Subject: Walking rickshaw kit for schools

Hello,

We are a small laser-cutting workshop that makes technology kits and sells them through school-supply dealers. Teachers ask them for a first powered machine that pupils of ten and up can build. We would like a wooden rickshaw kit: a figure that really walks, on legs that push, and tows a two-wheeled cart. We expect to sell 2,000 a year.

A pupil must be able to build it with a screwdriver and two small spanners, without glue or solder. The next class should be able to take it apart and build it again, at least ten times. Pupils should also be able to change something about the walk without extra pieces.

Built and walking, it must stay within 270 mm long, 165 mm wide and 170 mm high, so that it fits our dealers' storage trays. With its cells it should weigh less than 300 g. The cart should carry a 50 g doll, about 55 mm wide and 30 mm deep, lifted in from above. We want it to cross a metre of level classroom table or smooth floor in 20 seconds or less.

It runs on 3 V with a drive of 0.5 W nominal rating, from ordinary AA cells (IEC LR6, up to 14.5 mm across and 50.5 mm long). One set should last eight hours of walking. Pupils change the cells by hand, without touching the wiring, and need an on-off switch that is easy to reach.

All the contents together should cost us no more than 12 dollars a kit. We can pay for one small, simple tool for this product, not several. Two people pack everything, so please keep sorting and preparation at the bench to a minimum.

Regards,
The kit workshop

# The design

Heights are measured from the lower edge of the chest, lengths from its front face and widths from the middle plane.

**Staying upright on one foot**

1. *The cart steadies the figure.* A free-standing biped must shift its weight over each foot, which takes broad feet or a second motion. With a rigidly coupled cart, one foot and two wheels always make a triangle. I estimate 240 g in all and 0.8 N on the foot, so the weight acts about 0.8 × 131 / 2.35 = 45 mm ahead of the axle. The foot is 35 mm from the middle and each wheel 57 mm. At the centre of weight, the far edge of the triangle is still 57 − 92 × 45/131 = 25 mm away.

2. *The axle lies 131 mm behind the crankshaft.* The supporting foot raises and lowers the frame by about 8 mm at the crankshaft, so it pitches 8/131, or 3.5°. Half that distance would double the nodding.

**Making a leg walk with few pieces**

3. *One motor turns two opposed cranks, each with a slotted leg.* Two motors wouldn't keep step. A rocker link to guide each leg would add a piece and a pivot. Here each leg hangs on its crank pin and slides on a fixed screw.
   - The throw is 11 mm, and the guide is 47.5 mm above the shaft. The leg swings asin(11/47.5) = 13.4° each way.
   - The sole is 35.8 mm below the pin, so a step is 2 × (11 + 35.8 × sin 13.4°) = 39 mm.
   - A second pivot hole, 5 mm lower, shortens the leg and gives a 36 mm step. That is the pupils' adjustment.

4. *A stock 1:48 gearmotor with a double shaft drives both cranks.* The foot asks 0.8 N × 11 mm = 0.009 N m. The motor gives 0.02 rated and 0.04 stalled at 3 V. If speed falls evenly from 90 rpm towards stall, it walks at about 70 rpm: 2 × 39 × 70/60 = 91 mm/s before slip.

5. *Two AA cells give the 3 V.* Four would add 46 g, and a birch kit of 265 g would then pass 300 g.

**One block behind the chest**

6. *The gearmotor stands upright, shaft end down.* Its mounting holes then lie between shaft and guides, so a flank of only 34 × 40 mm holds both motor and guide screw. Lying down, it would need a longer flank that still had to reach up to the guide. Two M3 × 45 screws clamp flanks, drawbars and gearbox together.

7. *The drawbars locate on those screws.* Holes of 3.1 mm, 17.5 mm apart, limit their tilt to 0.1/17.5, about 0.3°. Their front ends pass through the chest as the figure's fists.

8. *The legs run outside the chest.* It is 52 mm wide, and the legs' inner faces are 33 mm from the middle. At stall the pin carries 0.04/0.011 = 3.6 N. With the crank up, the guide takes about half, 1.8 N. It acts 11 mm beyond the inner lock nut: 20 N mm on an M3 root of 1.34 mm³ is 15 MPa. On the gearmotor's nylon shaft, 3.6 N × 25 mm = 90 N mm gives about 9 MPa across the flats.

**Spending the one tool on the crank**

9. *The cranks are moulded in ABS.* At 4,000 a year I estimate 0.9 dollars each, against 4.2 printed. Two printed cranks would take 8.4 of the 12 dollars. Both sides use the same crank, and its hollows open along the shaft, so the mould needs no slides.

**Panels that come apart**

10. *Everything flat is 4 mm plywood, cut on the customer's own laser.* Fifteen notched tabs are locked by stretched rubber rings. Screwed joints would need fifteen more screws and as many nuts to pack. The groove leaves 1.9 mm for a 2.4 mm cord, a squeeze of 21%. Sheets of 3.8 to 4.2 mm change it to between 12 and 29%.

**A cart around doll and cells**

11. *The cart is 65 mm wide inside.* The roof is only a strip, which leaves 36 mm in front of the backrest for lifting in the doll. The doll sits 19.5 mm behind the axle, so it slightly lightens the foot.

12. *The cell holder is screwed behind the backrest.* Under the seat there is 33 mm behind the axle for a 32 mm holder, and 6 mm above it: no room to lift out cells. The leads stay put when cells are changed.

13. *The wheels are 72 mm across on a 6 mm beech dowel.* With wood-on-wood friction of 0.4 and 2.1 N on the axle, drag at the rim is 0.4 × 2.1 × 3/36 = 0.07 N. With the doll aboard about 0.73 N rests on the foot, which at a grip of 0.3 can push 0.22 N.

14. *The switch sits in the seat, ahead of the doll.* Four millimetres of plywood is too thick for its wedges to latch, so a ring below holds it. The leads pass through the cart front and follow the left drawbar to a keyed plug. None crosses a moving joint.

**Making**

- Plywood: laser cut. Face grain runs along drawbars, legs and roof, and along the flanks' tabs.
- Cranks: ABS, moulded in a two-plate mould.
- Axle: beech dowel, sawn and tumbled so that rings slip on.
- Bought: gearmotor, switch, holder, cells, plug pair, receptacles, cable tie, rings, M3 hardware and two 2.2 mm self-tapping screws.

**Assembly**

1. Lock the guide screws to the flanks, the pins to the cranks, the holder to the backrest and the switch to the seat.
2. Thread flanks, drawbars, washers and gearmotor on the motor screws.
3. Add cart front and chest with their rings. Only then tighten the motor screws' nuts, because these panels line up the four plates.
4. Press on the cranks, pointing opposite ways, and fit their screws. Add spacers, legs and lock nuts, leaving 0.5 mm of end play.
5. Add floor, seat and backrest. Join the plug and tie it to the drawbar.
6. Add sides, roof, axle, wheels and hat; cells last.

For service, the cells lift out from behind and the panels' rings pull off by hand.

**Check against the brief**

- Size: met. About 240 mm long, 147 wide and 149 high at the top of a step, against 270, 165 and 170.
- Mass below 300 g: met by estimate, 240 g, or 265 g in birch.
- Doll: met for width (65 mm for 55) and access (36 mm for 30). Walking with 50 g aboard is to be tested.
- One metre in 20 s: to be tested. It needs 50 mm/s, against 91 before slip.
- 3 V and 0.5 W: met as the motor's nominal rating. Walking draws about 0.75 W from the cells.
- Eight hours: to be tested. At 0.25 A it needs 2 Ah, about what an alkaline AA holds. If that falls short, a motor that draws less must be found.
- Two spanners, no glue or solder: met, except that the cable tie's tail needs scissors. One screwdriver: to be tested, because the 2.2 mm screws have a smaller cross recess than the M3 ones. Unless one tip turns both firmly, both must be bought with a plain slot.
- Ten rebuilds: missed for the cable tie, which must be cut and replaced when the kit is taken fully apart. Before release a narrow hook-and-loop strip must take its place: it opens by hand and needs no scissors. Its width, in the 9 mm between the flank and the drawbar's bend, and a lap that holds the plug fast to the bar have to be worked out. Rings, lock nuts and the self-tapping screws' threads are to be tested; whatever fails before the tenth build needs spares or a tougher kind.
- Adjustable walk: met, 39 or 36 mm steps.
- Cells changed by hand, switch in reach: met. The holder is open behind, 29.5 mm wide inside for 2 × 14.5 = 29, and 54.8 mm long between its contact plates for 50.5. Above the switch, 61 mm are free between seat and roof.
- One simple tool: met, the crank mould.
- 2,000 a year: the time for laser cutting, preparing the leads and packing is to be tested. If it is too long for two people, the leads must come ready crimped.
- 12 dollars: not costed as a whole. Plywood, cranks and bought parts have to be priced and added up before release.

**Trade-offs, and what stays open**

- There is no fuse or clutch. A stalled motor takes 1.5 W until someone switches it off. Its heat, or a short between the leads, could burn a pupil, and protection against both is missed: before release a resettable fuse must go into the red lead at the cell holder against a short, and a thermal cut-out onto the motor against a stall, which draws only twice the walking current, too little to trip a fuse surely. A tripped fuse is itself hot, and beside the holder only 3.5 mm are left to the cart side, so a place out of reach of fingers and a fixing there have to be worked out. So have the cut-out's opening temperature, and a seat on the motor that leaves a spanner its 6 mm at the guide screws' heads. Whether both leave speed enough for the walk, and the cut-out opens before a stalled motor can burn, is to be tested. The model still lacks the fuse, the cut-out and the hook-and-loop strip.
- The shaft's flats let a crank go on either way round, so a pupil can set both cranks alike. The instructions must show them pointing opposite ways.
- If the toy is lifted by its cart, the figure's 1 N hangs 95 mm ahead of the front wall. Each drawbar ring must then pull about 48/7 = 7 N or its joint gapes. This is to be tested; if one gapes, the drawbars' 14 mm shoulders must grow taller.
- The toy nods and cannot steer.

design.py (build123d, millimetres) builds the pieces and their assembly, and ends with product, the parts list, where each made piece names the folder of its shop programs. Its other words: bodies: what moves as one, the first standing still; joins: how the copies of a body hold; joints: a tree, each at 0 in the pose drawn; holds_by: the pair that keeps a setting, or hand, or load; flexible: thin and springy; loops: pins that close a linkage; rolls: how it runs on the floor; cables: drawn only; order: each copy with the way it comes from, and how far; show: about six seconds of the product at work; along: threaded on before the wire is fixed; in_place: wound, tied or threaded where it sits; yearly: how many are made in a year; spec: the ratings, loads, sizes and flows of such a product; drives: what moves each axis; tools: tool points with their payload. Part 1 of 2:

FILE: design.py
"""Rickshaw walking robot: a plywood kit in which one gearmotor walks a figure that tows a two-wheel cart."""
import math

from build123d import *


# Places are measured from the middle of the chest's lower front edge: x to the figure's left, y back, z up.
SIDES = (1, -1)  # left, right

# Sheet, tabs and rings
T, SCATTER = 4, 0.2  # plywood, and how much thicker or thinner a sheet may be
PLAY = 0.3  # a slot over its tab, in length and in width
TAB_L = 8.6  # from the shoulder to the tip
TAB_LEAD = 1  # lead-in at the tip
NOTCH = 1.5  # depth of the ring's notches
GROOVE = 1.9  # from the panel to the tab's head: it squeezes the ring by 12 to 29% on plywood of 3.8 to 4.2
UNDERCUT = 0.3  # the notches start inside the panel, so that the ring bears on the panel; a plain tenon ends there
CORD, HUG = 2.4, 0.15  # of a 2.5 ring, stretched, and how much it flattens on what it is stretched over
BODY_TAB, CART_TAB, CROWN_TAB = 12, 14, 16.5  # widths
RING_AT = T + GROOVE / 2  # from a tab's shoulder to the middle of its ring

# M3 hardware
M3, M3_HOLE, CUT_HOLE = 3, 3.2, 3.4  # ISO 273: fine, and medium in plywood
FITTED_HOLE = 3.1  # where a screw also locates the panel: the two motor screws clock a drawbar within 0.35 degrees, 0.6 at its tab
NUT_AF, NUT_H, LOCK_NUT_H, HEX_HEAD_H = 5.5, 2.4, 4, 2
WASHER_D, WASHER_T = 9, 0.8
MOTOR_SCREW_L, HOLDER_SCREW_L = 45, 12  # 2.2 and 1.2 past their lock nuts
GUIDE_SCREW_L, PIN_SCREW_L = 30, 18  # 2.3 and 1.4 past their lock nuts, so that the nylon still grips on the thickest plywood
HUB_SCREW_D, HUB_SCREW_L = 2.2, 6.5

# TT gearmotor, upright with its output end down
GEARBOX_W, GEARBOX_T = 22.5, 18.8
GEARBOX_NOSE, GEARBOX_BACK = 11.3, 26  # from the shaft
COLLAR_END, CAN_END, CAP_END, BOSS_END = 37, 45.5, 49, 51.5  # from the shaft
CAN_D, CAN_FLAT, COLLAR_FLAT = 20.2, 15.1, 17.4
STRAP_W, STRAP_T, HOOK_AT, HOOK = 7, 0.6, 32, 3
TAG_AT, TAG_PITCH, TAG_L, TAG_W = 47.5, 15, 5.5, 2  # the tags lie flat on the cap; the pitch is that of their eyes
SEAM = 0.3  # between the gearbox's halves
LUG_AT, PEG_AT = 14.3, 11
MOUNT_AT, MOUNT_PITCH = 20.5, 17.5
SHAFT_D, SHAFT_FLAT, SHAFT_L = 5.4, 3.7, 36.8
SHAFT_Y, SHAFT_Z = 21, 15
MOUNT_Z = SHAFT_Z + MOUNT_AT
MOUNTS = [(SHAFT_Y + s * MOUNT_PITCH / 2, MOUNT_Z) for s in (-1, 1)]

# Stack across the body, from the middle outward
SPACER_D, SPACERS = 12, 2  # plain discs on each guide screw, after the one round its nut
END_PLAY = 0.5  # of a leg between its washers, set by the lock nuts
PACKING = 2  # washers between gearbox and drawbar: they leave a spanner room behind the flank
DRAWBAR_X = GEARBOX_T / 2 + PACKING * WASHER_T
FLANK_X = DRAWBAR_X + T
STACK_X = FLANK_X + T
GUIDE_HEAD_X = FLANK_X - WASHER_T
GUIDE_NUT_X = STACK_X + WASHER_T  # this lock nut clamps the flank alone, between two washers
INNER_WASHER_X = GUIDE_NUT_X + (1 + SPACERS) * T  # on the last disc, and on the crank
LEG_X = INNER_WASHER_X + WASHER_T + END_PLAY / 2
OUTER_WASHER_X = LEG_X + T + END_PLAY / 2
LOCK_NUT_X = OUTER_WASHER_X + WASHER_T

# Chest, head and hat
CHEST_W, SHOULDER_Z, NECK_W = 52, 68.5, 12.5
HEAD_W, HEAD_H, HEAD_Z = 33.6, 30.6, 96.8
CROTCH_W, CROTCH_H = 20, 10.7
WINDOW_W, WINDOW_H, WINDOW_X, WINDOW_Z = 7.4, 14, 12.6, 33
CHEST_TAB_Z = 51.5
# A flank's inner face strays with one sheet and its outer face with two; gearbox and washers add PLAY at most.
FLANK_SLOT_X, FLANK_SLOT_W = FLANK_X + (T + SCATTER) / 2, T + 3 * SCATTER + 2 * PLAY  # under the rings
HAT_D, HAT_Z, CROWN_H = 56.5, 104, 6.3
EYE = ((6.3, 95.4), 2, (10.7, 96.1), 1.1)  # two centres and their radii
NOSE = ((0, 92), 1.7, (0, 93.4), 1.3)
MOUTH_W, MOUTH_Z, LIP_SAG = 14.5, 89.4, 0.8
MOUTH_SAG = LIP_SAG + 2.9

# Flanks and drawbars
FLANK_BOTTOM, FLANK_TOP, FLANK_R = 30, 70, 16
GUIDE_Z = 62.5
BAR_BOTTOM, BAR_TOP = 30, 43  # beside the gearbox
HITCH_Z, HITCH_H = 22.5, 14  # at the cart
FINGERS = [(-15.9, 29.6), (-16.2, 32.2), (-16.3, 34.7)]  # centres of the knuckles
FINGER_R = 1.5

# Cranks
THROW = 11
CRANK_ANGLE = 7
CRANK_X = GEARBOX_T / 2 + 0.5
CRANK_H = INNER_WASHER_X - CRANK_X
HUB_R, ARM_R, ARM_T = 7, 5, 6.5
NOSE_R, NOSE_L = 4.7, 7.5  # the hub steps down round the socket, for an even wall from a plain bore
CRANK_WALL, WELL_R, DRAFT, LEAD_IN = 2, 5.2, 1, 0.4
SOCKET_PLAY = 0.05  # at the mouth; the draft makes it 0.09 tight at the floor
SOCKET_DEPTH = SHAFT_L / 2 - CRANK_X
NUT_POCKET, PIN_BOSS_R, ROOT_R = LOCK_NUT_H + 0.2, 4.4, 0.5
PIN_HEAD_X = INNER_WASHER_X - ARM_T

# Legs, from the pivot hole: forward is negative
LEG_W, LEG_TOP = 16, 66.5
SPARE_HOLE = 5  # below the pivot
SLOT_W, SLOT_FROM, SLOT_TO = 3.6, 23, 62
SHOE = [(LEG_W / 2, -19.5, 0), (11.8, -21.7, 5), (10.6, -27.4, 0.8), (13.4, -29.5, 2), (11.6, -33.8, 4), (-1, -34.2, 30), (-8, -34.2, 10),
        (-13, -35.8, 20), (-26, -35.8, 15), (-32, -32.5, 2), (-31.5, -29.4, 1.5), (-19.4, -26.6, 2), (-17.8, -24.4, 1.5), (-16, -24.3, 1),
        (-14.4, -22.4, 1.5), (-12.6, -22.4, 1), (-11, -20.6, 1.5), (-LEG_W / 2, -20.6, 0)]  # corners with their radii, heel to instep

# Cart, from the middle of the lower front edge of its front wall
CART_Y, CART_Z = 116.5, 5.5
CART_W, DECK_L = 65, 67.5  # between the walls
DECK_Y = T + DECK_L / 2
FLOOR_Z, SEAT_Z = 3.5, 28.5  # undersides
FRONT_H, BACK_H, WALL_R, BACK_R = 37.5, 59, 4, 18
BACK_Y, BACK_TAB_Z = T + DECK_L, 11  # the backrest's front face; its tabs lie behind the wheels
SITTER_Y = 55  # where a doll sits
SIDE_FRONT, SIDE_L, SIDE_H, SIDE_R = -3, 85, 93.5, 40
PANE_FRONT, PANE_BACK, PANE_TOP, PANE_R = 10.5, 70.5, 84, 36
ARCH_R, ARCH_TOP = 40, 49
ROOF_W, ROOF_L, ROOF_Y = 82, 27, 22
LEAD_HOLE_D, LEAD_HOLE_Z = 6, 18.5
LEAD_NOTCH = 3.5  # in the backrest's edges

# Axle and wheels
AXLE_D, AXLE_L, AXLE_Y, AXLE_Z = 6, 147, 35.5, 15.5
RUNNING_D = 6.5  # for the axle, in wheels and cart sides
WHEEL_D, WHEEL_X, WHEEL_PLAY, WHEEL_TURN = 72, 55, 0.2, -5  # the play is set by sliding the rings
TREADS, TREAD_W, TREAD_DEPTH = 36, 3, 1.4
SPOKES, SPOKE = 10, ((11.7, 0), 1.7, (23.5, 0), 3)
HUB_DISC_D = 14
TIP_BACK = 28  # on its axle, until the cart's tail meets the floor

# Switch, cells and plugs
SWITCH_Y = 17.5
SWITCH_L, SWITCH_W, SWITCH_RIM, SWITCH_DEPTH, SWITCH_TILT = 15, 10.5, 1.5, 10.5, 11
CUT_OUT_L, CUT_OUT_W = 13.5, 8.5  # for a KCD11 rocker switch
SWITCH_BODY_L, SWITCH_BODY_W = CUT_OUT_L - 0.3, CUT_OUT_W - 0.3  # the seat is too thick for its wedges to latch: a ring below holds it
BLADE_W, BLADE_T, BLADE_L, BLADE_PITCH = 2.8, 0.8, 6, 5  # 2.8 push-on tabs
FLAG_L, FLAG_DROP = 5.5, 5.5  # a receptacle's barrel, from the top of its tab
HOLDER_L, HOLDER_W, HOLDER_H, HOLDER_WALL, HOLDER_BASE = 58, 32, 15, 1.2, 2
HOLDER_Z, HOLDER_PITCH = 23.5, 30  # behind the backrest, open to the rear; its nuts lie under the seat
CELL_D, CELL_L, CELL_PITCH = 14.3, 50.3, 15  # IEC LR6
CONTACT_T, BUTTON, RIVET_D = 0.4, 0.6, 2.4
CELL_Z = HOLDER_BASE + CELL_D / 2
CONTACT_X = HOLDER_L / 2 - HOLDER_WALL - CONTACT_T
PLUG_Y, PLUG_W, PLUG_H, SOCKET_L, PLUG_L = 42, 4.2, 5.4, 8, 3
TIE_W, TIE_T = 2.5, 1
LEAD_D = 1.2

LOW = (Align.CENTER, Align.CENTER, Align.MIN)


# ---------------------------------------------------------------- outlines that several pieces share
def rounded(corners):
    """A polygon whose corners (x, y, radius) are rounded."""
    with BuildSketch() as outline:
        Polygon(*[c[:2] for c in corners], align=None)
        for x, y, r in corners:
            if r:
                fillet(outline.vertices().sort_by_distance((x, y, 0))[0], r)
    face = outline.sketch.face()
    return face if face.normal_at().Z > 0 else -face


def drop(a, ra, b, rb):
    """Two circles and the tangents that join them."""
    a, b = Vector(a), Vector(b)
    along = (b - a).normalized()
    up, down = (along.rotate(Axis.Z, s * math.degrees(math.acos((ra - rb) / (b - a).length))) for s in SIDES)
    with BuildSketch() as outline:
        with BuildLine():
            Line(a + down * ra, b + down * rb)
            ThreePointArc(b + down * rb, b + along * rb, b + up * rb)
            Line(b + up * rb, a + up * ra)
            ThreePointArc(a + up * ra, a - along * ra, a + down * ra)
        make_face()
    return outline.sketch


def tab(width):
    """A tab along +y from its shoulder, notched for a ring beyond the panel that it passes."""
    edge, neck = width / 2, width / 2 - NOTCH
    half = [(edge, 0), (edge, T - UNDERCUT), (neck, T - UNDERCUT), (neck, T + GROOVE), (edge, T + GROOVE), (edge, TAB_L - TAB_LEAD), (edge - TAB_LEAD, TAB_L)]
    with BuildSketch() as outline:
        Polygon(*half, *[(-x, y) for x, y in reversed(half)], align=None)
    return outline.sketch


def double_d(d, flats):
    """The section of a shaft with two flats, which lie along x."""
    with BuildSketch() as outline:
        Circle(d / 2)
        Rectangle(2 * d, flats, mode=Mode.INTERSECT)
    return outline.sketch


def deck():
    """Seat and floor: a panel with a ringed tab into the front and each side, and a plain tenon into the backrest."""
    with BuildSketch() as outline:
        Rectangle(CART_W, DECK_L)
        with Locations((0, DECK_L / 2)):
            Rectangle(CART_TAB, T - UNDERCUT, align=(Align.CENTER, Align.MIN))
        chamfer(outline.vertices().group_by(Axis.Y)[-1], TAB_LEAD)
        with Locations(Location((0, -DECK_L / 2), 180), *[Location((s * CART_W / 2, 0), -90 * s) for s in SIDES]):
            add(tab(CART_TAB))
    return outline.sketch


def wall(width, height, top_r):
    """Front wall and backrest: a panel with slots for floor and seat."""
    half = width / 2
    with BuildSketch() as outline:
        add(rounded([(-half, 0, WALL_R), (half, 0, WALL_R), (half, height, top_r), (-half, height, top_r)]))
        with Locations((0, FLOOR_Z + T / 2), (0, SEAT_Z + T / 2)):
            Rectangle(CART_TAB + PLAY, T + PLAY, mode=Mode.SUBTRACT)
    return outline.sketch


# ---------------------------------------------------------------- the figure
def make_chest():
    half, neck, crown = CHEST_W / 2, NECK_W / 2, CROWN_TAB / 2
    barb = HAT_Z + T + GROOVE
    with BuildPart() as chest:
        with BuildSketch() as outline:
            trunk = [(CROTCH_W / 2 - 2, CROTCH_H, 7.5), (CROTCH_W / 2, 0, 1.5), (half, 0, 4.5), (half, SHOULDER_Z - 0.5, 4), (neck, SHOULDER_Z + 0.5, 10), (neck, HEAD_Z, 0)]
            add(rounded(trunk + [(-x, z, r) for x, z, r in reversed(trunk)]))
            with Locations((0, HEAD_Z)):
                SlotOverall(HEAD_W, HEAD_H)
            fillet([outline.vertices().sort_by_distance((s * neck, HEAD_Z - HEAD_H / 2, 0))[0] for s in SIDES], 3)
            with Locations((0, HAT_Z)):  # shoulders for the hat
                Rectangle(CHEST_W, HEAD_H, align=(Align.CENTER, Align.MIN), mode=Mode.SUBTRACT)
                Rectangle(CROWN_TAB, T - UNDERCUT, align=(Align.CENTER, Align.MIN))
                Rectangle(CROWN_TAB - 2 * NOTCH, T + GROOVE, align=(Align.CENTER, Align.MIN))
            with BuildLine():  # crown of the hat
                Line((-crown, barb), (crown, barb))
                ThreePointArc((crown, barb), (0, barb + CROWN_H), (-crown, barb))
            make_face()
        extrude(amount=T)
        with BuildSketch():  # hand windows, slots for the flanks, eyes and nose
            with Locations((WINDOW_X, WINDOW_Z)):
                Rectangle(WINDOW_W, WINDOW_H)
            with Locations((FLANK_SLOT_X, CHEST_TAB_Z)):
                Rectangle(FLANK_SLOT_W, BODY_TAB + PLAY)
            add(drop(*EYE))
            mirror(about=Plane.YZ)
            add(drop(*NOSE))
        extrude(amount=T, mode=Mode.SUBTRACT)
        with BuildSketch() as mouth:
            with BuildLine():
                for sag in (LIP_SAG, MOUTH_SAG):
                    ThreePointArc((-MOUTH_W / 2, MOUTH_Z), (0, MOUTH_Z - sag), (MOUTH_W / 2, MOUTH_Z))
            make_face()
            fillet(mouth.vertices(), 0.4)
        extrude(amount=T, dir=(0, 0, 1), mode=Mode.SUBTRACT)
    return chest.part


def make_hat():
    with BuildPart() as hat:
        with BuildSketch():
            Circle(HAT_D / 2)
            Rectangle(CROWN_TAB + PLAY, T + PLAY, mode=Mode.SUBTRACT)
        extrude(amount=T)
    return hat.part


def make_flank():
    back = 2 * SHAFT_Y - T
    with BuildPart() as flank:
        with BuildSketch():
            add(rounded([(T, FLANK_BOTTOM, 2), (back, FLANK_BOTTOM, 8), (back, FLANK_TOP, FLANK_R), (T, FLANK_TOP, FLANK_R)]))
            with Locations((T, CHEST_TAB_Z)):  # shoulder of the tab
                Rectangle(FLANK_R / 2, BODY_TAB + 2, align=(Align.MIN, Align.CENTER))
            with Locations(Location((T, CHEST_TAB_Z), 90)):
                add(tab(BODY_TAB))
            with Locations(*MOUNTS, (SHAFT_Y, GUIDE_Z)):
                Circle(FITTED_HOLE / 2, mode=Mode.SUBTRACT)
        extrude(amount=T)
    return flank.part


def make_drawbar():
    hitch, low, high = CART_Y, HITCH_Z - HITCH_H / 2, HITCH_Z + HITCH_H / 2
    with BuildPart() as drawbar:
        with BuildSketch():
            add(rounded([(-16, 28.1, 0), (-10, 28.3, 8), (-5, 29.5, 10), (T, BAR_BOTTOM, 0),  # heel of the hand
                         (52, BAR_BOTTOM, 25), (86, low, 60), (hitch, low, 0), (hitch, high, 0), (88, high, 35), (57, BAR_TOP, 35),  # shaft
                         (T, BAR_TOP, 2), (T, 37, 0), (-7.8, 36.4, 0.8), (-10.5, 38.8, 4), (-14.8, 38.8, 2), (-16.3, 36.6, 0)]))  # wrist and thumb
            with Locations(*FINGERS):
                Circle(FINGER_R)
            with Locations(Location((hitch, HITCH_Z), -90)):
                add(tab(BODY_TAB))
            with Locations(*MOUNTS):
                Circle(FITTED_HOLE / 2, mode=Mode.SUBTRACT)
        extrude(amount=T)
    return drawbar.part


def leg_outline():
    half = LEG_W / 2
    return rounded([(-half, LEG_TOP, half - 0.5), (half, LEG_TOP, half - 0.5), *SHOE])


def make_leg():
    with BuildPart() as leg:
        with BuildSketch():
            add(leg_outline())
            with Locations((0, (SLOT_FROM + SLOT_TO) / 2)):
                RectangleRounded(SLOT_W, SLOT_TO - SLOT_FROM, 1.2, mode=Mode.SUBTRACT)
            with Locations((0, 0), (0, -SPARE_HOLE)):  # the pivot, and a second one for a shorter leg
                Circle(CUT_HOLE / 2, mode=Mode.SUBTRACT)
        extrude(amount=T)
    return leg.part


def make_spacer():
    with BuildPart() as spacer:
        Cylinder(SPACER_D / 2, T, align=LOW)
        Hole(CUT_HOLE / 2)
    return spacer.part


def make_nut_spacer():
    with BuildPart() as spacer:
        with BuildSketch():
            Circle(SPACER_D / 2)
            RegularPolygon((NUT_AF + PLAY) / 2, 6, major_radius=False, mode=Mode.SUBTRACT)  # slips over the guide screw's lock nut
        extrude(amount=T)
    return spacer.part


def pocket(mouth, depth, draft):
    """What a mould's core leaves: drafted, and rounded at its floor."""
    with BuildPart() as core:
        extrude(mouth, amount=depth, taper=draft)
        fillet(core.faces().sort_by(Axis.Z)[-1 if depth > 0 else 0].edges(), ROOT_R)
    return core.part


def make_crank():
    face, step = Plane.XY.offset(CRANK_H), Plane.XY.offset(NOSE_L)
    bore, flats = SHAFT_D + SOCKET_PLAY, SHAFT_FLAT + SOCKET_PLAY  # for the TT gearmotor's 5.4 x 3.7 shaft
    with BuildPart() as crank:
        with BuildSketch(face):
            Circle(HUB_R)
        extrude(amount=NOSE_L - CRANK_H, taper=DRAFT)
        with BuildSketch(step):
            Circle(NOSE_R)
        extrude(amount=-NOSE_L, taper=DRAFT)
        fillet(crank.edges().filter_by(GeomType.CIRCLE).group_by(Axis.Z)[1], 2 * ROOT_R)
        with BuildSketch(face):
            add(drop((0, 0), HUB_R, (THROW, 0), ARM_R))
        extrude(amount=-ARM_T, taper=DRAFT)
        with BuildSketch():  # socket
            add(double_d(bore, flats))
        extrude(amount=SOCKET_DEPTH, taper=DRAFT / 2, mode=Mode.SUBTRACT)
        chamfer(crank.faces().sort_by(Axis.Z)[0].inner_wires()[0].edges(), LEAD_IN)
        with BuildSketch(face) as well:  # for the axial screw
            Circle(WELL_R)
        add(pocket(well.sketch, SOCKET_DEPTH + CRANK_WALL - CRANK_H, DRAFT), mode=Mode.SUBTRACT)
        with BuildSketch(face) as hollow:  # the well runs on into the arm, up to the pin's boss
            add(drop((0, 0), HUB_R - CRANK_WALL, (THROW, 0), ARM_R - CRANK_WALL + 0.2))
            with Locations((THROW, 0)):
                Circle(PIN_BOSS_R, mode=Mode.SUBTRACT)
            fillet(hollow.vertices().sort_by(Axis.X)[-2:], 0.8)
        add(pocket(hollow.sketch, CRANK_WALL - ARM_T, DRAFT), mode=Mode.SUBTRACT)
        Cylinder(HUB_SCREW_D / 2 + 0.1, CRANK_H, align=LOW, mode=Mode.SUBTRACT)
        with BuildSketch(face):  # trap for the pin's lock nut
            with Locations((THROW, 0)):
                RegularPolygon((NUT_AF + PLAY) / 2, 6, major_radius=False, rotation=30)
        extrude(amount=-NUT_POCKET, taper=DRAFT, mode=Mode.SUBTRACT)
        with Locations((THROW, 0)):
            Cylinder(M3_HOLE / 2, CRANK_H, align=LOW, mode=Mode.SUBTRACT)
    return crank.part


# ---------------------------------------------------------------- the cart
def make_cart_side():
    back = SIDE_FRONT + SIDE_L
    with BuildPart() as side:
        with BuildSketch():
            add(rounded([(SIDE_FRONT, 0, 7), (back, 0, 7), (back, SIDE_H, SIDE_R), (SIDE_FRONT, SIDE_H, 5)]))
            with Locations((ROOF_Y, SIDE_H)):
                add(tab(CART_TAB))
            with Locations((DECK_Y, FLOOR_Z + T / 2), (DECK_Y, SEAT_Z + T / 2)):
                Rectangle(CART_TAB + PLAY, T + PLAY, mode=Mode.SUBTRACT)
            with Locations((BACK_Y + T / 2, BACK_TAB_Z)):
                Rectangle(T + PLAY, BODY_TAB + PLAY, mode=Mode.SUBTRACT)
            with Locations((AXLE_Y, AXLE_Z)):
                Circle(RUNNING_D / 2, mode=Mode.SUBTRACT)
        extrude(amount=T)
        with BuildSketch() as pane:  # window over the wheel arch
            add(rounded([(PANE_FRONT, AXLE_Z, 0), (PANE_BACK, AXLE_Z, 0), (PANE_BACK, PANE_TOP, PANE_R), (PANE_FRONT, PANE_TOP, 4)]))
            with Locations((AXLE_Y, ARCH_TOP - ARCH_R)):
                Circle(ARCH_R, mode=Mode.SUBTRACT)
            fillet(pane.vertices().sort_by(Axis.Y)[:2], 4.5)
        extrude(amount=T, mode=Mode.SUBTRACT)
    return side.part


def make_cart_front():
    with BuildPart() as front:
        with BuildSketch():
            add(wall(CART_W - PLAY, FRONT_H, WALL_R))
            with Locations(*[(s * (DRAWBAR_X + T / 2), HITCH_Z - CART_Z) for s in SIDES]):
                Rectangle(T + PLAY, BODY_TAB + PLAY, mode=Mode.SUBTRACT)
            with Locations((0, LEAD_HOLE_Z)):
                Circle(LEAD_HOLE_D / 2, mode=Mode.SUBTRACT)
        extrude(amount=T)
    return front.part


def make_backrest():
    with BuildPart() as backrest:
        with BuildSketch():
            add(wall(CART_W, BACK_H, BACK_R))
            with Locations(*[Location((s * CART_W / 2, BACK_TAB_Z), -90 * s) for s in SIDES]):
                add(tab(BODY_TAB))
            with Locations((0, HOLDER_Z)):
                with GridLocations(HOLDER_PITCH, 0, 2, 1):
                    Circle(CUT_HOLE / 2, mode=Mode.SUBTRACT)
                with GridLocations(CART_W, 0, 2, 1):  # the leads are laid in from the edge; it fits either way round
                    SlotOverall(2 * LEAD_NOTCH, T, mode=Mode.SUBTRACT)
        extrude(amount=T)
    return backrest.part


def make_seat():
    with BuildPart() as seat:
        with BuildSketch():
            add(deck())
            with Locations((0, SWITCH_Y - DECK_Y)):
                Rectangle(CUT_OUT_L, CUT_OUT_W, mode=Mode.SUBTRACT)
        extrude(amount=T)
    return seat.part


def make_floor():
    with BuildPart() as floor:
        extrude(deck(), amount=T)
    return floor.part


def make_roof():
    with BuildPart() as roof:
        with BuildSketch():
            RectangleRounded(ROOF_W, ROOF_L, 5)
            with GridLocations(CART_W + T, 0, 2, 1):
                Rectangle(T + PLAY, CART_TAB + PLAY, mode=Mode.SUBTRACT)
        extrude(amount=T)
    return roof.part


def make_wheel():
    with BuildPart() as wheel:
        with BuildSketch():
            Circle(WHEEL_D / 2)
            with PolarLocations((WHEEL_D + TREAD_W) / 2 - TREAD_DEPTH, TREADS):
                Circle(TREAD_W / 2, mode=Mode.SUBTRACT)
            with PolarLocations(0, SPOKES):
                add(drop(*SPOKE), mode=Mode.SUBTRACT)
            Circle(RUNNING_D / 2, mode=Mode.SUBTRACT)
        extrude(amount=T)
    return wheel.part


def make_hub_disc():
    with BuildPart() as disc:
        Cylinder(HUB_DISC_D / 2, T, align=LOW)
        Hole((AXLE_D + PLAY) / 2)
    return disc.part


def make_axle():
    with BuildPart() as axle:
        Cylinder(AXLE_D / 2, AXLE_L)
        chamfer(axle.edges().filter_by(GeomType.CIRCLE), 0.3)
    return axle.part


# ---------------------------------------------------------------- bought: rings, screws, nuts, washers
def swept_ring(half):
    """An O-ring's cord along a path of which one half is given, as corners with their radii."""
    path = rounded(half + [(-x, -y, r) for x, y, r in half]).outer_wire()
    with BuildPart() as ring:
        with BuildSketch(Plane(path @ 0, x_dir=(0, 0, 1), z_dir=path % 0)):
            Circle(CORD / 2)
        sweep(path=path)
    return ring.part


def stretched_ring(tab_width, bulge):
    """An O-ring as it lies round a tab's neck: along x, its long sides bowed out by bulge."""
    end, side = tab_width / 2 - NOTCH + CORD / 2 - HUG, T / 2 + CORD / 2 + 0.3
    return swept_ring([(end, side, 2.2), *([(0, side + bulge, 8)] if bulge else []), (-end, side, 2.2)])


def make_body_ring():
    return stretched_ring(BODY_TAB, 0.6)


def make_cart_ring():
    return stretched_ring(CART_TAB, 0)


def make_hat_ring():
    return stretched_ring(CROWN_TAB, 0.8)


def make_switch_ring():
    end, side = ((size + CORD) / 2 - HUG for size in (SWITCH_BODY_L, SWITCH_BODY_W))
    return swept_ring([(end, side, 1.5), (-end, side, 1.5)])


def make_axle_ring():
    with BuildPart() as ring:
        Torus((AXLE_D + CORD) / 2 - HUG, CORD / 2)
    return ring.part


def cross_recess(top, span):
    with BuildPart() as recess:
        with Locations((0, 0, top)):
            Cone(span / 6, span / 2, span / 2, align=(Align.CENTER, Align.CENTER, Align.MAX))
        with GridLocations(span * 1.2, span * 1.2, 2, 2):
            Box(span, span, 20, mode=Mode.SUBTRACT)
    return recess.part


def pan_screw(d, length, head_d, head_h, point):
    with BuildPart() as screw:
        with BuildSketch(Plane.XZ):
            add(rounded([(0, -length, 0), (d / 2 - point[0], -length, 0), (d / 2, point[1] - length, 0), (d / 2, 0, 0), (head_d / 2, 0, 0), (head_d / 2, head_h, head_h / 2), (0, head_h, 0)]))
        revolve(axis=Axis.Z)
        add(cross_recess(head_h, d), mode=Mode.SUBTRACT)
    return screw.part


def m3_screw(length):
    return pan_screw(M3, length, 5.6, 2.4, (0.35, 0.35))


def make_motor_screw():
    return m3_screw(MOTOR_SCREW_L)


def make_guide_screw():
    with BuildPart() as screw:
        Cylinder(M3 / 2, GUIDE_SCREW_L, align=(Align.CENTER, Align.CENTER, Align.MAX))
        chamfer(screw.edges().sort_by(Axis.Z)[0], 0.35)
        add(hexagon(HEX_HEAD_H))
    return screw.part


def make_crank_pin():
    return m3_screw(PIN_SCREW_L)


def make_holder_screw():
    with BuildPart() as screw:
        with BuildSketch(Plane.XZ):
            Polygon((0, -HOLDER_SCREW_L), (M3 / 2, -HOLDER_SCREW_L), (M3 / 2, -1.65), (2.75, -0.4), (2.75, 0), (0, 0), align=None)
        revolve(axis=Axis.Z)
        add(cross_recess(0, M3), mode=Mode.SUBTRACT)
    return screw.part


def make_hub_screw():
    return pan_screw(HUB_SCREW_D, HUB_SCREW_L, 4.2, 1.8, (0.9, 1.8))


def hexagon(height):
    with BuildPart() as body:
        with BuildSketch(Plane.XZ):
            Polygon((0, 0), (NUT_AF / 2 - 0.05, 0), (3.3, 0.35), (3.3, height - 0.35), (NUT_AF / 2 - 0.05, height), (0, height), align=None)
        revolve(axis=Axis.Z)
        with BuildSketch():
            RegularPolygon(NUT_AF / 2, 6, major_radius=False)
        extrude(amount=height, mode=Mode.INTERSECT)
    return body.part


def make_lock_nut():
    with BuildPart() as nut:
        add(hexagon(NUT_H))
        Cylinder(2.6, LOCK_NUT_H, align=LOW)
        fillet(nut.edges().sort_by(Axis.Z)[-1], 0.6)
        Hole(M3 / 2)
    return nut.part


def make_washer():
    with BuildPart() as washer:
        Cylinder(WASHER_D / 2, WASHER_T, align=LOW)
        Hole(M3_HOLE / 2)
    return washer.part


# ---------------------------------------------------------------- bought: the gearmotor (shaft along z, motor toward +y)
def make_gearbox():
    with BuildPart() as box:
        with BuildSketch() as outline:
            half = GEARBOX_W / 2
            add(rounded([(-half, -GEARBOX_NOSE, 5), (half, -GEARBOX_NOSE, 5), (half, GEARBOX_BACK, 0), (-half, GEARBOX_BACK, 0)]))
        extrude(amount=GEARBOX_T / 2, both=True)
        with BuildSketch():  # seam
            add(outline.sketch)
            add(rounded([(SEAM - half, SEAM - GEARBOX_NOSE, 5), (half - SEAM, SEAM - GEARBOX_NOSE, 5), (half - SEAM, GEARBOX_BACK, 0), (SEAM - half, GEARBOX_BACK, 0)]), mode=Mode.SUBTRACT)
        extrude(amount=SEAM / 2, both=True, mode=Mode.SUBTRACT)
        with BuildSketch(Plane.XZ.offset(-GEARBOX_BACK)):  # collar round the motor's can
            add(double_d(GEARBOX_W - 0.1, COLLAR_FLAT))
            add(double_d(CAN_D, CAN_FLAT), mode=Mode.SUBTRACT)
        extrude(amount=GEARBOX_BACK - COLLAR_END)
        with Locations(*[(0, HOOK_AT, s * (COLLAR_FLAT + 1) / 2) for s in SIDES]):  # hooks for the strap
            Box(HOOK, HOOK, 1)
        with BuildSketch():  # end lug
            with Locations((0, 2 - LUG_AT)):
                SlotCenterToCenter(4, 5.4, rotation=90)
            with Locations((0, -LUG_AT)):
                Circle(M3 / 2, mode=Mode.SUBTRACT)
        extrude(amount=1.5, both=True)
        with Locations((0, PEG_AT, -GEARBOX_T / 2 - 1)):  # locating peg
            Cylinder(2, 2)
        with Locations(*[(s * MOUNT_PITCH / 2, MOUNT_AT) for s in SIDES]):
            Cylinder(M3 / 2 + 0.05, GEARBOX_T, mode=Mode.SUBTRACT)
        Cylinder(SHAFT_D / 2 + 0.05, GEARBOX_T, mode=Mode.SUBTRACT)
    return box.part


def make_motor_can():
    with BuildPart() as can:
        with BuildSketch(Plane.XZ.offset(-GEARBOX_BACK)):
            add(double_d(CAN_D, CAN_FLAT))
        extrude(amount=GEARBOX_BACK - CAN_END)
    return can.part


def make_motor_cap():
    with BuildPart() as cap:
        with BuildSketch(Plane.XZ.offset(-CAN_END)):
            add(double_d(CAN_D, CAN_FLAT))
        extrude(amount=CAN_END - CAP_END)
        with BuildSketch(Plane.XZ.offset(-CAP_END)):  # rear bearing
            Circle(5)
        extrude(amount=CAP_END - BOSS_END)
        fillet(cap.edges().sort_by(Axis.Y)[-1], 1)
    return cap.part


def make_motor_tag():
    with BuildPart() as tag:
        with BuildSketch():
            with Locations(((STRAP_W + TAG_L - TAG_PITCH) / 2, 0)):  # from the strap's edge outward
                RectangleRounded(TAG_L, TAG_W, 0.6)
            SlotOverall(1.6, 0.8, mode=Mode.SUBTRACT)
        extrude(amount=CONTACT_T)
    return tag.part


def make_motor_strap():
    inside = [(HOOK_AT - HOOK, COLLAR_FLAT / 2), (COLLAR_END, COLLAR_FLAT / 2), (COLLAR_END + 4, CAN_FLAT / 2), (CAP_END, CAN_FLAT / 2), (BOSS_END, 4.5)]
    outside = [(y + STRAP_T * (y >= CAP_END), z + STRAP_T) for y, z in inside]
    with BuildPart() as strap:
        with BuildSketch(Plane.YZ):
            Polygon(*inside, *[(y, -z) for y, z in reversed(inside)], *[(y, -z) for y, z in outside], *reversed(outside), align=None)
        extrude(amount=STRAP_W / 2, both=True)
        with Locations((0, HOOK_AT)):
            Box(HOOK, HOOK, 2 * GEARBOX_T, mode=Mode.SUBTRACT)
        with Locations(Location((0, BOSS_END, 0), (90, 0, 0))):
            Cylinder(2.5, 3, mode=Mode.SUBTRACT)
    return strap.part


def make_output_shaft():
    with BuildPart() as shaft:
        extrude(double_d(SHAFT_D, SHAFT_FLAT), amount=SHAFT_L / 2, both=True)
        Cylinder(SHAFT_D / 2, GEARBOX_T + 1)  # round in its bearings
        with Locations(*[(0, 0, s * SHAFT_L / 2) for s in SIDES]):
            Cylinder(0.85, 14, mode=Mode.SUBTRACT)  # for the cranks' screws
    return shaft.part


# ---------------------------------------------------------------- bought: switch, cells, holder, plugs
def make_switch_housing():
    with BuildPart() as housing:
        with BuildSketch():
            RectangleRounded(SWITCH_L, SWITCH_W, 1)
        extrude(amount=SWITCH_RIM)
        chamfer(housing.faces().sort_by(Axis.Z)[-1].edges(), 0.5)
        with Locations((0, 0, -SWITCH_DEPTH)):
            Box(SWITCH_BODY_L, SWITCH_BODY_W, SWITCH_DEPTH, align=LOW)
        with BuildSketch(Plane.XZ):  # its wedges, sprung in by the ends of the cut-out
            end = SWITCH_BODY_L / 2 - 0.05
            Polygon((end, -7), (CUT_OUT_L / 2, -T), (CUT_OUT_L / 2, -2.4), (end, -0.8), align=None)
            mirror(about=Plane.YZ)
        extrude(amount=2, both=True)
        with Locations((0, 0, -4)):  # well for the rocker
            Box(CUT_OUT_L - 2.3, CUT_OUT_W - 1.7, SWITCH_L, align=LOW, mode=Mode.SUBTRACT)
        with Locations((0, 0, SWITCH_RIM / 2)):
            Cylinder(0.65, CUT_OUT_W - 0.8, rotation=(90, 0, 0), mode=Mode.SUBTRACT)
        with Locations(*[(x, 0, -SWITCH_DEPTH - BLADE_L) for x in (0, BLADE_PITCH)]):
            Box(BLADE_T, BLADE_W, BLADE_L, align=LOW)
    return housing.part


def make_switch_rocker():
    r, top = CUT_OUT_L / 2 - 1.3, SWITCH_RIM / 2 + 0.3
    rise = top + r * math.tan(math.radians(SWITCH_TILT))
    with BuildPart() as rocker:
        with BuildSketch(Plane.XZ):
            Circle(r)
            Polygon((-r, -2), (r, -2), (r, rise), (0, top), (-r, rise), align=None, mode=Mode.INTERSECT)
        extrude(amount=CUT_OUT_W / 2 - 1, both=True)
        Cylinder(0.6, CUT_OUT_W - 0.9, rotation=(90, 0, 0))
    return rocker.part


def make_receptacle():
    with BuildPart() as flag:
        with Locations((0, 0, -BLADE_L - 1)):
            Box(2.4, BLADE_W + 1, BLADE_L + 0.5, align=LOW)
        with BuildSketch(Plane.XZ):  # crimp barrel
            with Locations((0, -FLAG_DROP)):
                Circle(1.1)
        extrude(amount=FLAG_L)
        with Locations((0, 0, -BLADE_L)):
            Box(BLADE_T - 0.04, BLADE_W, BLADE_L, align=LOW, mode=Mode.SUBTRACT)
    return flag.part


def make_cell_holder():
    with BuildPart() as tray:
        with BuildSketch():
            RectangleRounded(HOLDER_L, HOLDER_W, 1)
        extrude(amount=HOLDER_H)
        with Locations((0, 0, HOLDER_BASE)):
            Box(HOLDER_L - 2 * HOLDER_WALL, CELL_PITCH + CELL_D + 0.2, HOLDER_H, align=LOW, mode=Mode.SUBTRACT)
        with Locations((0, 0, HOLDER_BASE + 3)):  # low sides: room for fingers
            Box(HOLDER_L - 2 * HOLDER_WALL, HOLDER_W, HOLDER_H, align=LOW, mode=Mode.SUBTRACT)
        with BuildSketch(Plane.YZ):  # clips that reach over the cells
            out, inside = HOLDER_W / 2, (CELL_PITCH + CELL_D) / 2 + 0.1
            Polygon((out, 0), (out, CELL_Z + 5), (inside - 0.3, CELL_Z + 5), (inside - 0.8, CELL_Z + 3.2), (inside, CELL_Z), (inside, 0), align=None)
            mirror(about=Plane.YZ)
        extrude(amount=4, both=True)
        with BuildSketch(Plane.YZ):  # rib that keeps each cell under its clip
            with Locations((0, HOLDER_BASE)):
                Trapezoid(4.6, 5, 68, align=(Align.CENTER, Align.MIN))
        extrude(amount=HOLDER_PITCH / 3, both=True)
        with BuildSketch(Plane.YZ):  # for the contacts' rivets
            with Locations(*[(s * CELL_PITCH / 2, CELL_Z) for s in SIDES]):
                Circle(RIVET_D / 2)
        extrude(amount=HOLDER_L, both=True, mode=Mode.SUBTRACT)
        with Locations(*[(s * HOLDER_PITCH / 2, 0, HOLDER_BASE) for s in SIDES]):
            CounterBoreHole(M3_HOLE / 2, 2.85, 0.3)
            with Locations((0, 0, -0.3)):
                CounterSinkHole(M3_HOLE / 2, 2.85, counter_sink_angle=90)
    return tray.part


def contact(spring):
    """A plate that faces a cell at -x with a button or a conical spring, and is riveted through the tray's end wall."""
    gap, out = 2 * CONTACT_X - CELL_L - BUTTON, CONTACT_T + HOLDER_WALL
    with BuildPart() as plate:
        Box(CONTACT_T, 8, 8, align=(Align.MIN, Align.CENTER, Align.CENTER))
        with BuildSketch():
            if spring:
                Polygon((0, 3), (0, 3.7), (-gap - 0.3, 2.4), (-gap - 0.3, 1.7), align=None)
            else:
                Polygon((0, 0), (0, 2), (-BUTTON, 1.6), (-BUTTON, 0), align=None)
        revolve(axis=Axis.X)
        with BuildSketch():
            Polygon((0, 0), (out + CONTACT_T, 0), (out + CONTACT_T, RIVET_D), (out, RIVET_D), (out, RIVET_D / 2), (0, RIVET_D / 2), align=None)
        revolve(axis=Axis.X)
    return plate.part


def make_plus_contact():
    return contact(spring=False)


def make_minus_contact():
    return contact(spring=True)


def make_link_contact():
    with BuildPart() as link:
        for s in SIDES:
            with Locations((0, s * CELL_PITCH / 2)):
                add(contact(spring=s > 0))
        Box(CONTACT_T, CELL_PITCH, 3, align=(Align.MIN, Align.CENTER, Align.CENTER))
    return link.part


def make_cell():
    with BuildPart() as cell:
        Cylinder(CELL_D / 2, CELL_L - 1.2, align=LOW)
        chamfer(cell.edges().filter_by(GeomType.CIRCLE), 0.4)
        Cylinder(2.55, CELL_L, align=LOW)
    return cell.part


def plug_nose(play):
    """The section that goes into the socket, with its key on one side."""
    with BuildSketch() as section:
        Rectangle(PLUG_W - 1.8 + play, PLUG_H - 1.4 + play)
        with Locations((-(PLUG_W - 1.8) / 2, 0)):
            Rectangle(0.8 + play, 1.2 + play)
    return section.sketch


def make_socket():
    with BuildPart() as socket:
        Box(PLUG_W, PLUG_H, SOCKET_L, align=LOW)
        with BuildSketch(Plane.XY.offset(SOCKET_L)):
            add(plug_nose(0))
        extrude(amount=-SOCKET_L / 2, mode=Mode.SUBTRACT)
    return socket.part


def make_plug():
    with BuildPart() as plug:
        Box(PLUG_W - 0.8, PLUG_H - 0.8, PLUG_L, align=LOW)
        extrude(plug_nose(0.04), amount=-SOCKET_L / 2)
    return plug.part


def make_cable_tie():
    def loop(out):
        bar, socket = (BAR_TOP - BAR_BOTTOM) / 2 + out, PLUG_H / 2 + out * 0.7
        half = [(T + out, bar, out), (-out * 0.6, bar, out), (-PLUG_W - out, socket, out)]
        return rounded(half + [(x, -y, r) for x, y, r in reversed(half)])

    with BuildPart() as tie:
        with BuildSketch():
            add(loop(TIE_T))
        extrude(amount=TIE_W / 2, both=True)
        with Locations((0.5, (BAR_TOP - BAR_BOTTOM) / 2 + 1.8)):  # head, the tail cut flush
            Box(5, 3.6, 4.7)
        extrude(loop(0), amount=TIE_W, both=True, mode=Mode.SUBTRACT)
    return tie.part


# ---------------------------------------------------------------- the gait
AXLE = (CART_Y + AXLE_Y, CART_Z + AXLE_Z)
SOLE = [p for edge in leg_outline().edges() for p in edge.positions([k / 6 for k in range(6)]) if p.Y < -30]


def pin(s, turned=0):
    """Where the crank pin of side s lies once the cranks have turned so far."""
    angle = math.radians(CRANK_ANGLE + turned)
    return SHAFT_Y - s * THROW * math.cos(angle), SHAFT_Z - s * THROW * math.sin(angle)


def swing(s, turned=0):
    """How far that leg's foot is swung back."""
    y, z = pin(s, turned)
    return math.degrees(math.atan2(y - SHAFT_Y, GUIDE_Z - z))


def soles(turned):
    """The points of both soles, from the axle."""
    return [Vector(pin(s, turned)) - Vector(AXLE) + p.rotate(Axis.Z, swing(s, turned)) for s in SIDES for p in SOLE]


def footing(turned):
    """How far the toy leans back about its axle, and which point of the soles carries it."""
    return max((math.degrees(math.atan2(-p.Y, -p.X) - math.asin(WHEEL_D / 2 / p.length)), k) for k, p in enumerate(soles(turned)))


def walk(turns, seconds, step=20):
    """The moves of a walk: the foot on the floor stays there, lifts the figure and draws the cart on."""
    moves, gone = [], 0
    for turned in range(step, 360 * turns + 1, step):
        k = footing(turned - step / 2)[1]
        before, after = (soles(t)[k].rotate(Axis.Z, -footing(t)[0]).X for t in (turned - step, turned))
        gone += after - before
        moves.append({"move": {"crank": turned, "cart axle": round(LEAN - footing(turned)[0], 2), "roll": round(gone, 1)}, "seconds": seconds * step / (360 * turns), "steady": True})
    return moves


# ---------------------------------------------------------------- places
LEAN = footing(0)[0]
STAND = Pos(0, AXLE[0], WHEEL_D / 2) * Rot(-LEAN, 0, 0) * Pos(0, -AXLE[0], -AXLE[1])
PIN, SWING = {s: pin(s) for s in SIDES}, {s: swing(s) for s in SIDES}
GUIDE, SHAFT = (SHAFT_Y, GUIDE_Z), (SHAFT_Y, SHAFT_Z)
DECKS = [CART_Z + z + T / 2 for z in (SEAT_Z, FLOOR_Z)]  # middle planes
HOLDER = (CART_Y + BACK_Y + T, CART_Z + HOLDER_Z)
SWITCH = (CART_Y + SWITCH_Y, CART_Z + SEAT_Z + T)
PLUG_X, PLUG_Z = DRAWBAR_X - PLUG_W / 2, (BAR_BOTTOM + BAR_TOP) / 2
HUB_DISC_X = (WHEEL_X - WHEEL_PLAY - T, WHEEL_X + T + WHEEL_PLAY)
AXLE_RING_X = (CART_W / 2 + T + WHEEL_PLAY + CORD / 2, HUB_DISC_X[0] - CORD / 2, HUB_DISC_X[1] + T + CORD / 2)


def at(x, y, z):
    """A place on the toy as it stands."""
    return list((STAND * Pos(x, y, z)).position)


def way(x, y, z):
    """A direction on the toy as it stands."""
    return list(Vector(x, y, z).rotate(Axis.X, -LEAN))


def level(x, y, z, turn=0):
    """For a piece whose z points up."""
    return STAND * Pos(x, y, z) * Rot(0, 0, turn)


def facing(x, y, z, turn=0):
    """For a piece whose z points forward."""
    return STAND * Plane.XZ.location * Pos(x, z, -y) * Rot(0, 0, turn)


def across(x, spot, s=1, turn=0):
    """For a piece at x whose z points to side s."""
    return STAND * Plane((x, *spot), x_dir=(0, s, 0), z_dir=(s, 0, 0)).location * Rot(0, 0, turn)


def plate(s, inner, spot=(0, 0), turn=0):
    """For a panel that stands lengthwise on side s, its inner face so far from the middle."""
    return across(inner if s > 0 else -inner - T, spot, 1, turn)


def leg_guide(s, side):
    """A leg's two joints at its guide screw: it swings about the screw, and slides on it from one end of its slot to the other."""
    place, angle = at(s * (LEG_X + T / 2), *GUIDE), math.radians(SWING[s])
    travel = [round(math.dist(PIN[s], GUIDE) - end, 1) for end in (SLOT_TO - M3 / 2, SLOT_FROM + M3 / 2)]
    return [{"name": f"{side} leg swing", "type": "hinge", "on": "frame", "moves": f"{side} guide washers", "at": place, "axis": LEFT},
            {"name": f"{side} leg slide", "type": "slide", "on": f"{side} guide washers", "moves": f"{side} leg", "at": place,
             "axis": way(0, -math.sin(angle), math.cos(angle)), "range": travel}]


def lead(finish, *points):
    """A wire on the frame through points, each with its direction."""
    return {"d": LEAD_D, "finish": finish, "through": [["frame", at(*p), way(*d)] for p, d in points]}


def copies(name, *numbers):
    return [f"{name}-{n}" for n in numbers]


def put(names, source, travel):
    return {"put": names if isinstance(names, list) else [names], "from": way(*source), "travel": travel}

if __name__ == "__main__":
    flank, drawbar, leg, spacer, crank = make_flank(), make_drawbar(), make_leg(), make_spacer(), make_crank()
    cart_side, wheel, hub_disc = make_cart_side(), make_wheel(), make_hub_disc()
    body_ring, cart_ring, axle_ring = make_body_ring(), make_cart_ring(), make_axle_ring()
    nut_spacer, lock_nut, washer = make_nut_spacer(), make_lock_nut(), make_washer()
    cell, tag, receptacle = make_cell(), make_motor_tag(), make_receptacle()
    motor_screw, guide_screw, crank_pin, hub_screw, holder_screw = make_motor_screw(), make_guide_screw(), make_crank_pin(), make_hub_screw(), make_holder_screw()
    motor, holder, switch = across(0, SHAFT), level(0, *HOLDER) * Rot(-90, 0, 0), level(0, *SWITCH, 180)
    crank_turn = {s: 180 + s * CRANK_ANGLE for s in SIDES}
    assembly = Compound(children=[
        motor * make_gearbox(),  # Gearbox-1
        motor * make_motor_can(),  # Motor can-1
        motor * make_motor_cap(),  # Motor cap-1
        motor * make_motor_strap(),  # Motor strap-1
        *[motor * Pos(s * TAG_PITCH / 2, TAG_AT, CAN_FLAT / 2) * Rot(0, 0, 90 - 90 * s) * tag for s in SIDES],  # Motor tag
        across(0, SHAFT, 1, CRANK_ANGLE) * make_output_shaft(),  # Output shaft-1
        *[plate(s, DRAWBAR_X) * drawbar for s in SIDES],  # Drawbar
        *[plate(s, FLANK_X) * flank for s in SIDES],  # Flank
        *[across(STACK_X, spot) * motor_screw for spot in MOUNTS],  # Motor screw
        *[across(s * (GEARBOX_T / 2 + k * WASHER_T), spot, s) * washer for s in SIDES for k in range(PACKING) for spot in MOUNTS],  # Washer
        *[across(-STACK_X, spot, -1) * washer for spot in MOUNTS],  # Washer
        *[across(-STACK_X - WASHER_T, spot, -1) * lock_nut for spot in MOUNTS],  # Lock nut
        *[across(s * GUIDE_HEAD_X, GUIDE, -s, 90) * guide_screw for s in SIDES],  # Guide screw
        *[across(s * x, GUIDE, s) * washer for x in (GUIDE_HEAD_X, STACK_X, INNER_WASHER_X, OUTER_WASHER_X) for s in SIDES],  # Washer
        *[across(s * x, GUIDE, s) * lock_nut for x in (GUIDE_NUT_X, LOCK_NUT_X) for s in SIDES],  # Lock nut
        *[across(s * GUIDE_NUT_X, GUIDE, s) * nut_spacer for s in SIDES],  # Nut spacer
        *[across(s * (GUIDE_NUT_X + (k + 1) * T), GUIDE, s) * spacer for k in range(SPACERS) for s in SIDES],  # Spacer
        *[across(s * CRANK_X, SHAFT, s, crank_turn[s]) * crank for s in SIDES],  # Crank
        *[across(s * (SHAFT_L / 2 + CRANK_WALL), SHAFT, s) * hub_screw for s in SIDES],  # Hub screw
        *[across(s * PIN_HEAD_X, PIN[s], -s) * crank_pin for s in SIDES],  # Crank pin
        *[across(s * (INNER_WASHER_X - NUT_POCKET), PIN[s], s, crank_turn[s] + 30) * lock_nut for s in SIDES],  # Lock nut
        *[across(s * x, PIN[s], s) * washer for x in (INNER_WASHER_X, OUTER_WASHER_X) for s in SIDES],  # Washer
        *[across(s * LOCK_NUT_X, PIN[s], s) * lock_nut for s in SIDES],  # Lock nut
        *[plate(s, LEG_X, PIN[s], SWING[s]) * leg for s in SIDES],  # Leg
        facing(0, T, 0) * make_chest(),  # Chest-1
        *[facing(s * (FLANK_X + T / 2), T - RING_AT, CHEST_TAB_Z, 90) * body_ring for s in SIDES],  # Body ring
        level(0, T / 2, HAT_Z) * make_hat(),  # Hat-1
        level(0, T / 2, HAT_Z + RING_AT) * make_hat_ring(),  # Hat ring-1
        facing(0, CART_Y + T, CART_Z) * make_cart_front(),  # Cart front-1
        *[facing(s * (DRAWBAR_X + T / 2), CART_Y + RING_AT, HITCH_Z, 90) * body_ring for s in SIDES],  # Body ring
        level(0, CART_Y + DECK_Y, CART_Z + SEAT_Z) * make_seat(),  # Seat-1
        level(0, CART_Y + DECK_Y, CART_Z + FLOOR_Z) * make_floor(),  # Floor-1
        facing(0, CART_Y + BACK_Y + T, CART_Z) * make_backrest(),  # Backrest-1
        *[plate(s, CART_W / 2, (CART_Y, CART_Z)) * cart_side for s in SIDES],  # Cart side
        level(0, CART_Y + ROOF_Y, CART_Z + SIDE_H) * make_roof(),  # Roof-1
        *[across(s * (CART_W / 2 + RING_AT), (CART_Y + BACK_Y + T / 2, CART_Z + BACK_TAB_Z), s, 90) * body_ring for s in SIDES],  # Body ring
        *[facing(0, CART_Y + T - RING_AT, z) * cart_ring for z in DECKS],  # Cart ring
        *[across(s * (CART_W / 2 + RING_AT), (CART_Y + DECK_Y, z), s) * cart_ring for s in SIDES for z in DECKS],  # Cart ring
        *[level(s * (CART_W + T) / 2, CART_Y + ROOF_Y, CART_Z + SIDE_H + RING_AT, 90) * cart_ring for s in SIDES],  # Cart ring
        across(0, AXLE) * make_axle(),  # Axle-1
        *[across(s * x, AXLE, s) * axle_ring for x in AXLE_RING_X for s in SIDES],  # Axle ring
        *[across(s * x, AXLE, s) * hub_disc for x in HUB_DISC_X for s in SIDES],  # Hub disc
        *[plate(s, WHEEL_X, AXLE, WHEEL_TURN) * wheel for s in SIDES],  # Wheel
        switch * make_switch_housing(),  # Switch housing-1
        switch * Pos(0, 0, SWITCH_RIM / 2) * Rot(0, -SWITCH_TILT, 0) * make_switch_rocker(),  # Switch rocker-1
        switch * Pos(0, 0, HUG - T - CORD / 2) * make_switch_ring(),  # Switch ring-1
        *[switch * Pos(x, 0, -SWITCH_DEPTH) * Rot(0, 0, turn) * receptacle for x, turn in ((0, 0), (BLADE_PITCH, 180))],  # Receptacle
        holder * make_cell_holder(),  # Cell holder-1
        holder * Pos(CONTACT_X, -CELL_PITCH / 2, CELL_Z) * make_plus_contact(),  # Plus contact-1
        holder * Pos(CONTACT_X, CELL_PITCH / 2, CELL_Z) * make_minus_contact(),  # Minus contact-1
        holder * Pos(-CONTACT_X, 0, CELL_Z) * Rot(0, 0, 180) * make_link_contact(),  # Link contact-1
        *[holder * Pos(s * (CONTACT_X - BUTTON - CELL_L), -s * CELL_PITCH / 2, CELL_Z) * Rot(0, 90 * s, 0) * cell for s in SIDES],  # Cell
        *[holder * Pos(s * HOLDER_PITCH / 2, 0, HOLDER_BASE) * holder_screw for s in SIDES],  # Holder screw
        *[holder * Pos(s * HOLDER_PITCH / 2, 0, -T - WASHER_T) * washer for s in SIDES],  # Washer
        *[holder * Pos(s * HOLDER_PITCH / 2, 0, -T - WASHER_T) * Rot(180, 0, 0) * lock_nut for s in SIDES],  # Lock nut
        facing(PLUG_X, PLUG_Y, PLUG_Z) * Rot(180, 0, 0) * make_socket(),  # Socket-1
        facing(PLUG_X, PLUG_Y + SOCKET_L, PLUG_Z) * Rot(180, 0, 0) * make_plug(),  # Plug-1
        facing(DRAWBAR_X, PLUG_Y + SOCKET_L / 2 - 0.5, PLUG_Z) * make_cable_tie(),  # Cable tie-1
    ])

LEFT, RIGHT, AHEAD, BEHIND, ABOVE, BELOW = (1, 0, 0), (-1, 0, 0), (0, -1, 0), (0, 1, 0), (0, 0, 1), (0, 0, -1)
OUTSIDE = {1: LEFT, 2: RIGHT}  # by the number of a copy
MOTOR = "TT gear motor with leads, 1:48, 3 V, 90 rpm, 0.5 W, double shaft"
ROCKER = "miniature rocker switch KCD11, 15 x 10.5, 1-pole, 3 A"
TRAY = "battery holder 2 x AA, 58 x 32 x 15, leads, 3 V"
HOLDER_PARTS = ["Cell holder-1", "Plus contact-1", "Minus contact-1", "Link contact-1"]
MOTOR_PARTS = ["Gearbox-1", "Motor can-1", "Motor cap-1", "Motor strap-1", "Motor tag-1", "Motor tag-2", "Output shaft-1"]
PLYWOOD = ["Chest", "Hat", "Flank", "Drawbar", "Leg", "Cart side", "Cart front", "Backrest", "Seat", "Floor", "Roof", "Wheel", "Hub disc"]
RINGS = {"Body ring": (7, 0.5), "Cart ring": (8, 0.5), "Hat ring": (10, 0.6), "Switch ring": (11, 0.6), "Axle ring": (5, 0.4)}  # bore, 2.5 times the grams
RINGED = {"Body ring": ["Flank-1", "Flank-2", "Drawbar-1", "Drawbar-2", "Backrest-1", "Backrest-1"], "Hat ring": ["Chest-1"], "Switch ring": ["Switch housing-1"],
          "Cart ring": ["Seat-1", "Floor-1"] * 3 + ["Cart side-1", "Cart side-2"], "Axle ring": ["Axle-1"] * 6}
FRAME = [*MOTOR_PARTS[:-1], *HOLDER_PARTS, *copies("Washer", 23, 24), *copies("Lock nut", 11, 12), *(f"{name}-{n + 1}" for name, count in {
    "Chest": 1, "Hat": 1, "Flank": 2, "Drawbar": 2, "Nut spacer": 2, "Spacer": 2 * SPACERS, "Motor screw": 2, "Guide screw": 2, "Washer": 14, "Lock nut": 6,
    "Cart front": 1, "Backrest": 1, "Seat": 1, "Floor": 1, "Cart side": 2, "Roof": 1, "Body ring": 6, "Hat ring": 1, "Cart ring": 8, "Switch ring": 1,
    "Switch housing": 1, "Receptacle": 2, "Cell": 2, "Holder screw": 2, "Socket": 1, "Plug": 1, "Cable tie": 1}.items() for n in range(count))]
FLAG_Z = SWITCH[1] - SWITCH_DEPTH - FLAG_DROP
WAY_Z = CART_Z + LEAD_HOLE_Z - 1.3
TAG_X, TAG_Z = CAN_FLAT / 2 + CONTACT_T + 0.3, SHAFT_Z + TAG_AT
RIVET_X, RIVET_Y = HOLDER_L / 2 + CONTACT_T + 0.3, HOLDER[0] + CELL_Z
NOTCH_X = (CART_W - LEAD_NOTCH) / 2

product = {
    "name": "Rickshaw walking robot kit",
    "yearly": 2000,
    "pieces": {
        **{name: {"folder": name.lower().replace(" ", "_"), "material": "plywood", "finish": "maple"} for name in PLYWOOD},
        "Spacer": {"folder": "spacer", "material": "plywood", "finish": "walnut"},
        "Nut spacer": {"folder": "nut_spacer", "material": "plywood", "finish": "walnut"},
        "Axle": {"folder": "axle", "material": "beech", "finish": "beech"},
        "Crank": {"folder": "crank", "material": "ABS", "finish": "yellow plastic"},
        "Gearbox": {"bought": MOTOR, "material": "abs", "finish": "yellow plastic", "grams": 11},
        "Motor can": {"bought": MOTOR, "material": "zinc steel", "finish": "zinc steel", "grams": 16.5},
        "Motor cap": {"bought": MOTOR, "material": "nylon", "finish": "black plastic", "grams": 1.5},
        "Motor strap": {"bought": MOTOR, "material": "pc", "finish": "clear", "grams": 0.4, "flexible": True},
        "Motor tag": {"bought": MOTOR, "material": "copper", "finish": "copper"},
        "Output shaft": {"bought": MOTOR, "material": "nylon", "finish": "white plastic", "grams": 1},
        **{name: {"bought": f"rubber O-ring {bore} x 2.5 NBR, stretched", "material": "rubber NBR", "finish": "black rubber", "grams": grams / 2.5} for name, (bore, grams) in RINGS.items()},
        "Motor screw": {"bought": f"pan head screw with cross recess DIN 7985 M3x{MOTOR_SCREW_L}", "material": "mild steel", "finish": "zinc steel", "grams": 2.4,
                        "threads": [{"male": True, "d": M3, "pitch": 0.5, "from": [0, 0, 0], "to": [0, 0, -MOTOR_SCREW_L]}]},
        "Guide screw": {"bought": f"ISO4017 M3x{GUIDE_SCREW_L}"},  # a flat spanner holds its head from behind, in the 6 between its washer and the motor
        "Crank pin": {"bought": f"ISO7045 M3x{PIN_SCREW_L}"},
        "Hub screw": {"bought": f"TAPPING {HUB_SCREW_D}x{HUB_SCREW_L}"},
        "Holder screw": {"bought": f"countersunk screw with cross recess ISO 7046 M3x{HOLDER_SCREW_L}", "material": "mild steel", "finish": "zinc steel", "grams": 0.7,
                         "threads": [{"male": True, "d": M3, "pitch": 0.5, "from": [0, 0, -1.65], "to": [0, 0, -HOLDER_SCREW_L]}]},
        "Lock nut": {"bought": "ISO10511 M3"},
        "Washer": {"bought": "large or penny washer ISO7093 M3, 9 x 0.8, zinc steel", "material": "mild steel", "finish": "zinc steel", "grams": 0.35},
        "Switch housing": {"bought": ROCKER, "material": "pa66", "finish": "black plastic", "grams": 1.4},
        "Switch rocker": {"bought": ROCKER, "material": "pa66", "finish": "black plastic", "grams": 0.5},
        "Receptacle": {"bought": "push-on flag receptacle 2.8 x 0.8, 3 A", "material": "brass", "finish": "brass", "grams": 0.3},
        "Cell holder": {"bought": TRAY, "material": "black plastic", "finish": "black plastic", "grams": 6},
        **{f"{name} contact": {"bought": TRAY, "material": "spring steel, nickel plated", "finish": "nickel", "grams": 0.4, "flexible": True} for name in ("Minus", "Link")},
        "Plus contact": {"bought": TRAY, "material": "spring steel, nickel plated", "finish": "nickel", "grams": 0.3},
        "Cell": {"bought": "CELL AA", "grams": 23},  # alkaline
        "Socket": {"bought": "keyed wire-to-wire socket, 2 pins, 2 mm pitch, 2 A", "material": "pa66", "finish": "white plastic", "grams": 0.2},
        "Plug": {"bought": "keyed wire-to-wire plug, 2 pins, 2 mm pitch, 2 A", "material": "pa66", "finish": "white plastic", "grams": 0.1},
        "Cable tie": {"bought": "cable tie 2.5 x 100, nylon, 80 N", "material": "pa66", "finish": "natural white nylon", "grams": 0.2, "flexible": True},
    },
    "bodies": {
        "axle": ["Axle-1", *copies("Axle ring", 1, 2, 3, 4, 5, 6), *copies("Hub disc", 1, 2, 3, 4)],  # the discs lie loose against their rings
        "frame": FRAME,
        "crankshaft": ["Output shaft-1", *[f"{name}-{n}" for name in ("Crank", "Hub screw", "Crank pin") for n in (1, 2)],
                       *copies("Washer", 19, 20, 21, 22), *copies("Lock nut", 7, 8, 9, 10)],
        "left guide washers": copies("Washer", 15, 17),
        "right guide washers": copies("Washer", 16, 18),
        "left leg": ["Leg-1"],
        "right leg": ["Leg-2"],
        "left wheel": ["Wheel-1"],
        "right wheel": ["Wheel-2"],
        "rocker": ["Switch rocker-1"],
    },
    "joins": [
        *[[f"{ring}-{n}", on, "press"] for ring, seats in RINGED.items() for n, on in enumerate(seats, 1)],
        *[[f"Crank-{n}", "Output shaft-1", "press"] for n in (1, 2)],  # the taper only takes up play; the flats drive and the screw holds
        *[[f"Receptacle-{n}", "Switch housing-1", "press"] for n in (1, 2)],  # sprung onto the tabs, and pulled off by hand
        ["Plug-1", "Socket-1", "press"],  # held by the spring of its contacts
        *[[f"Cell-{n}", "Cell holder-1", "snap"] for n in (1, 2)],
        ["Cable tie-1", "Drawbar-1", "tie"],
        ["Cable tie-1", "Socket-1", "tie"],
    ],
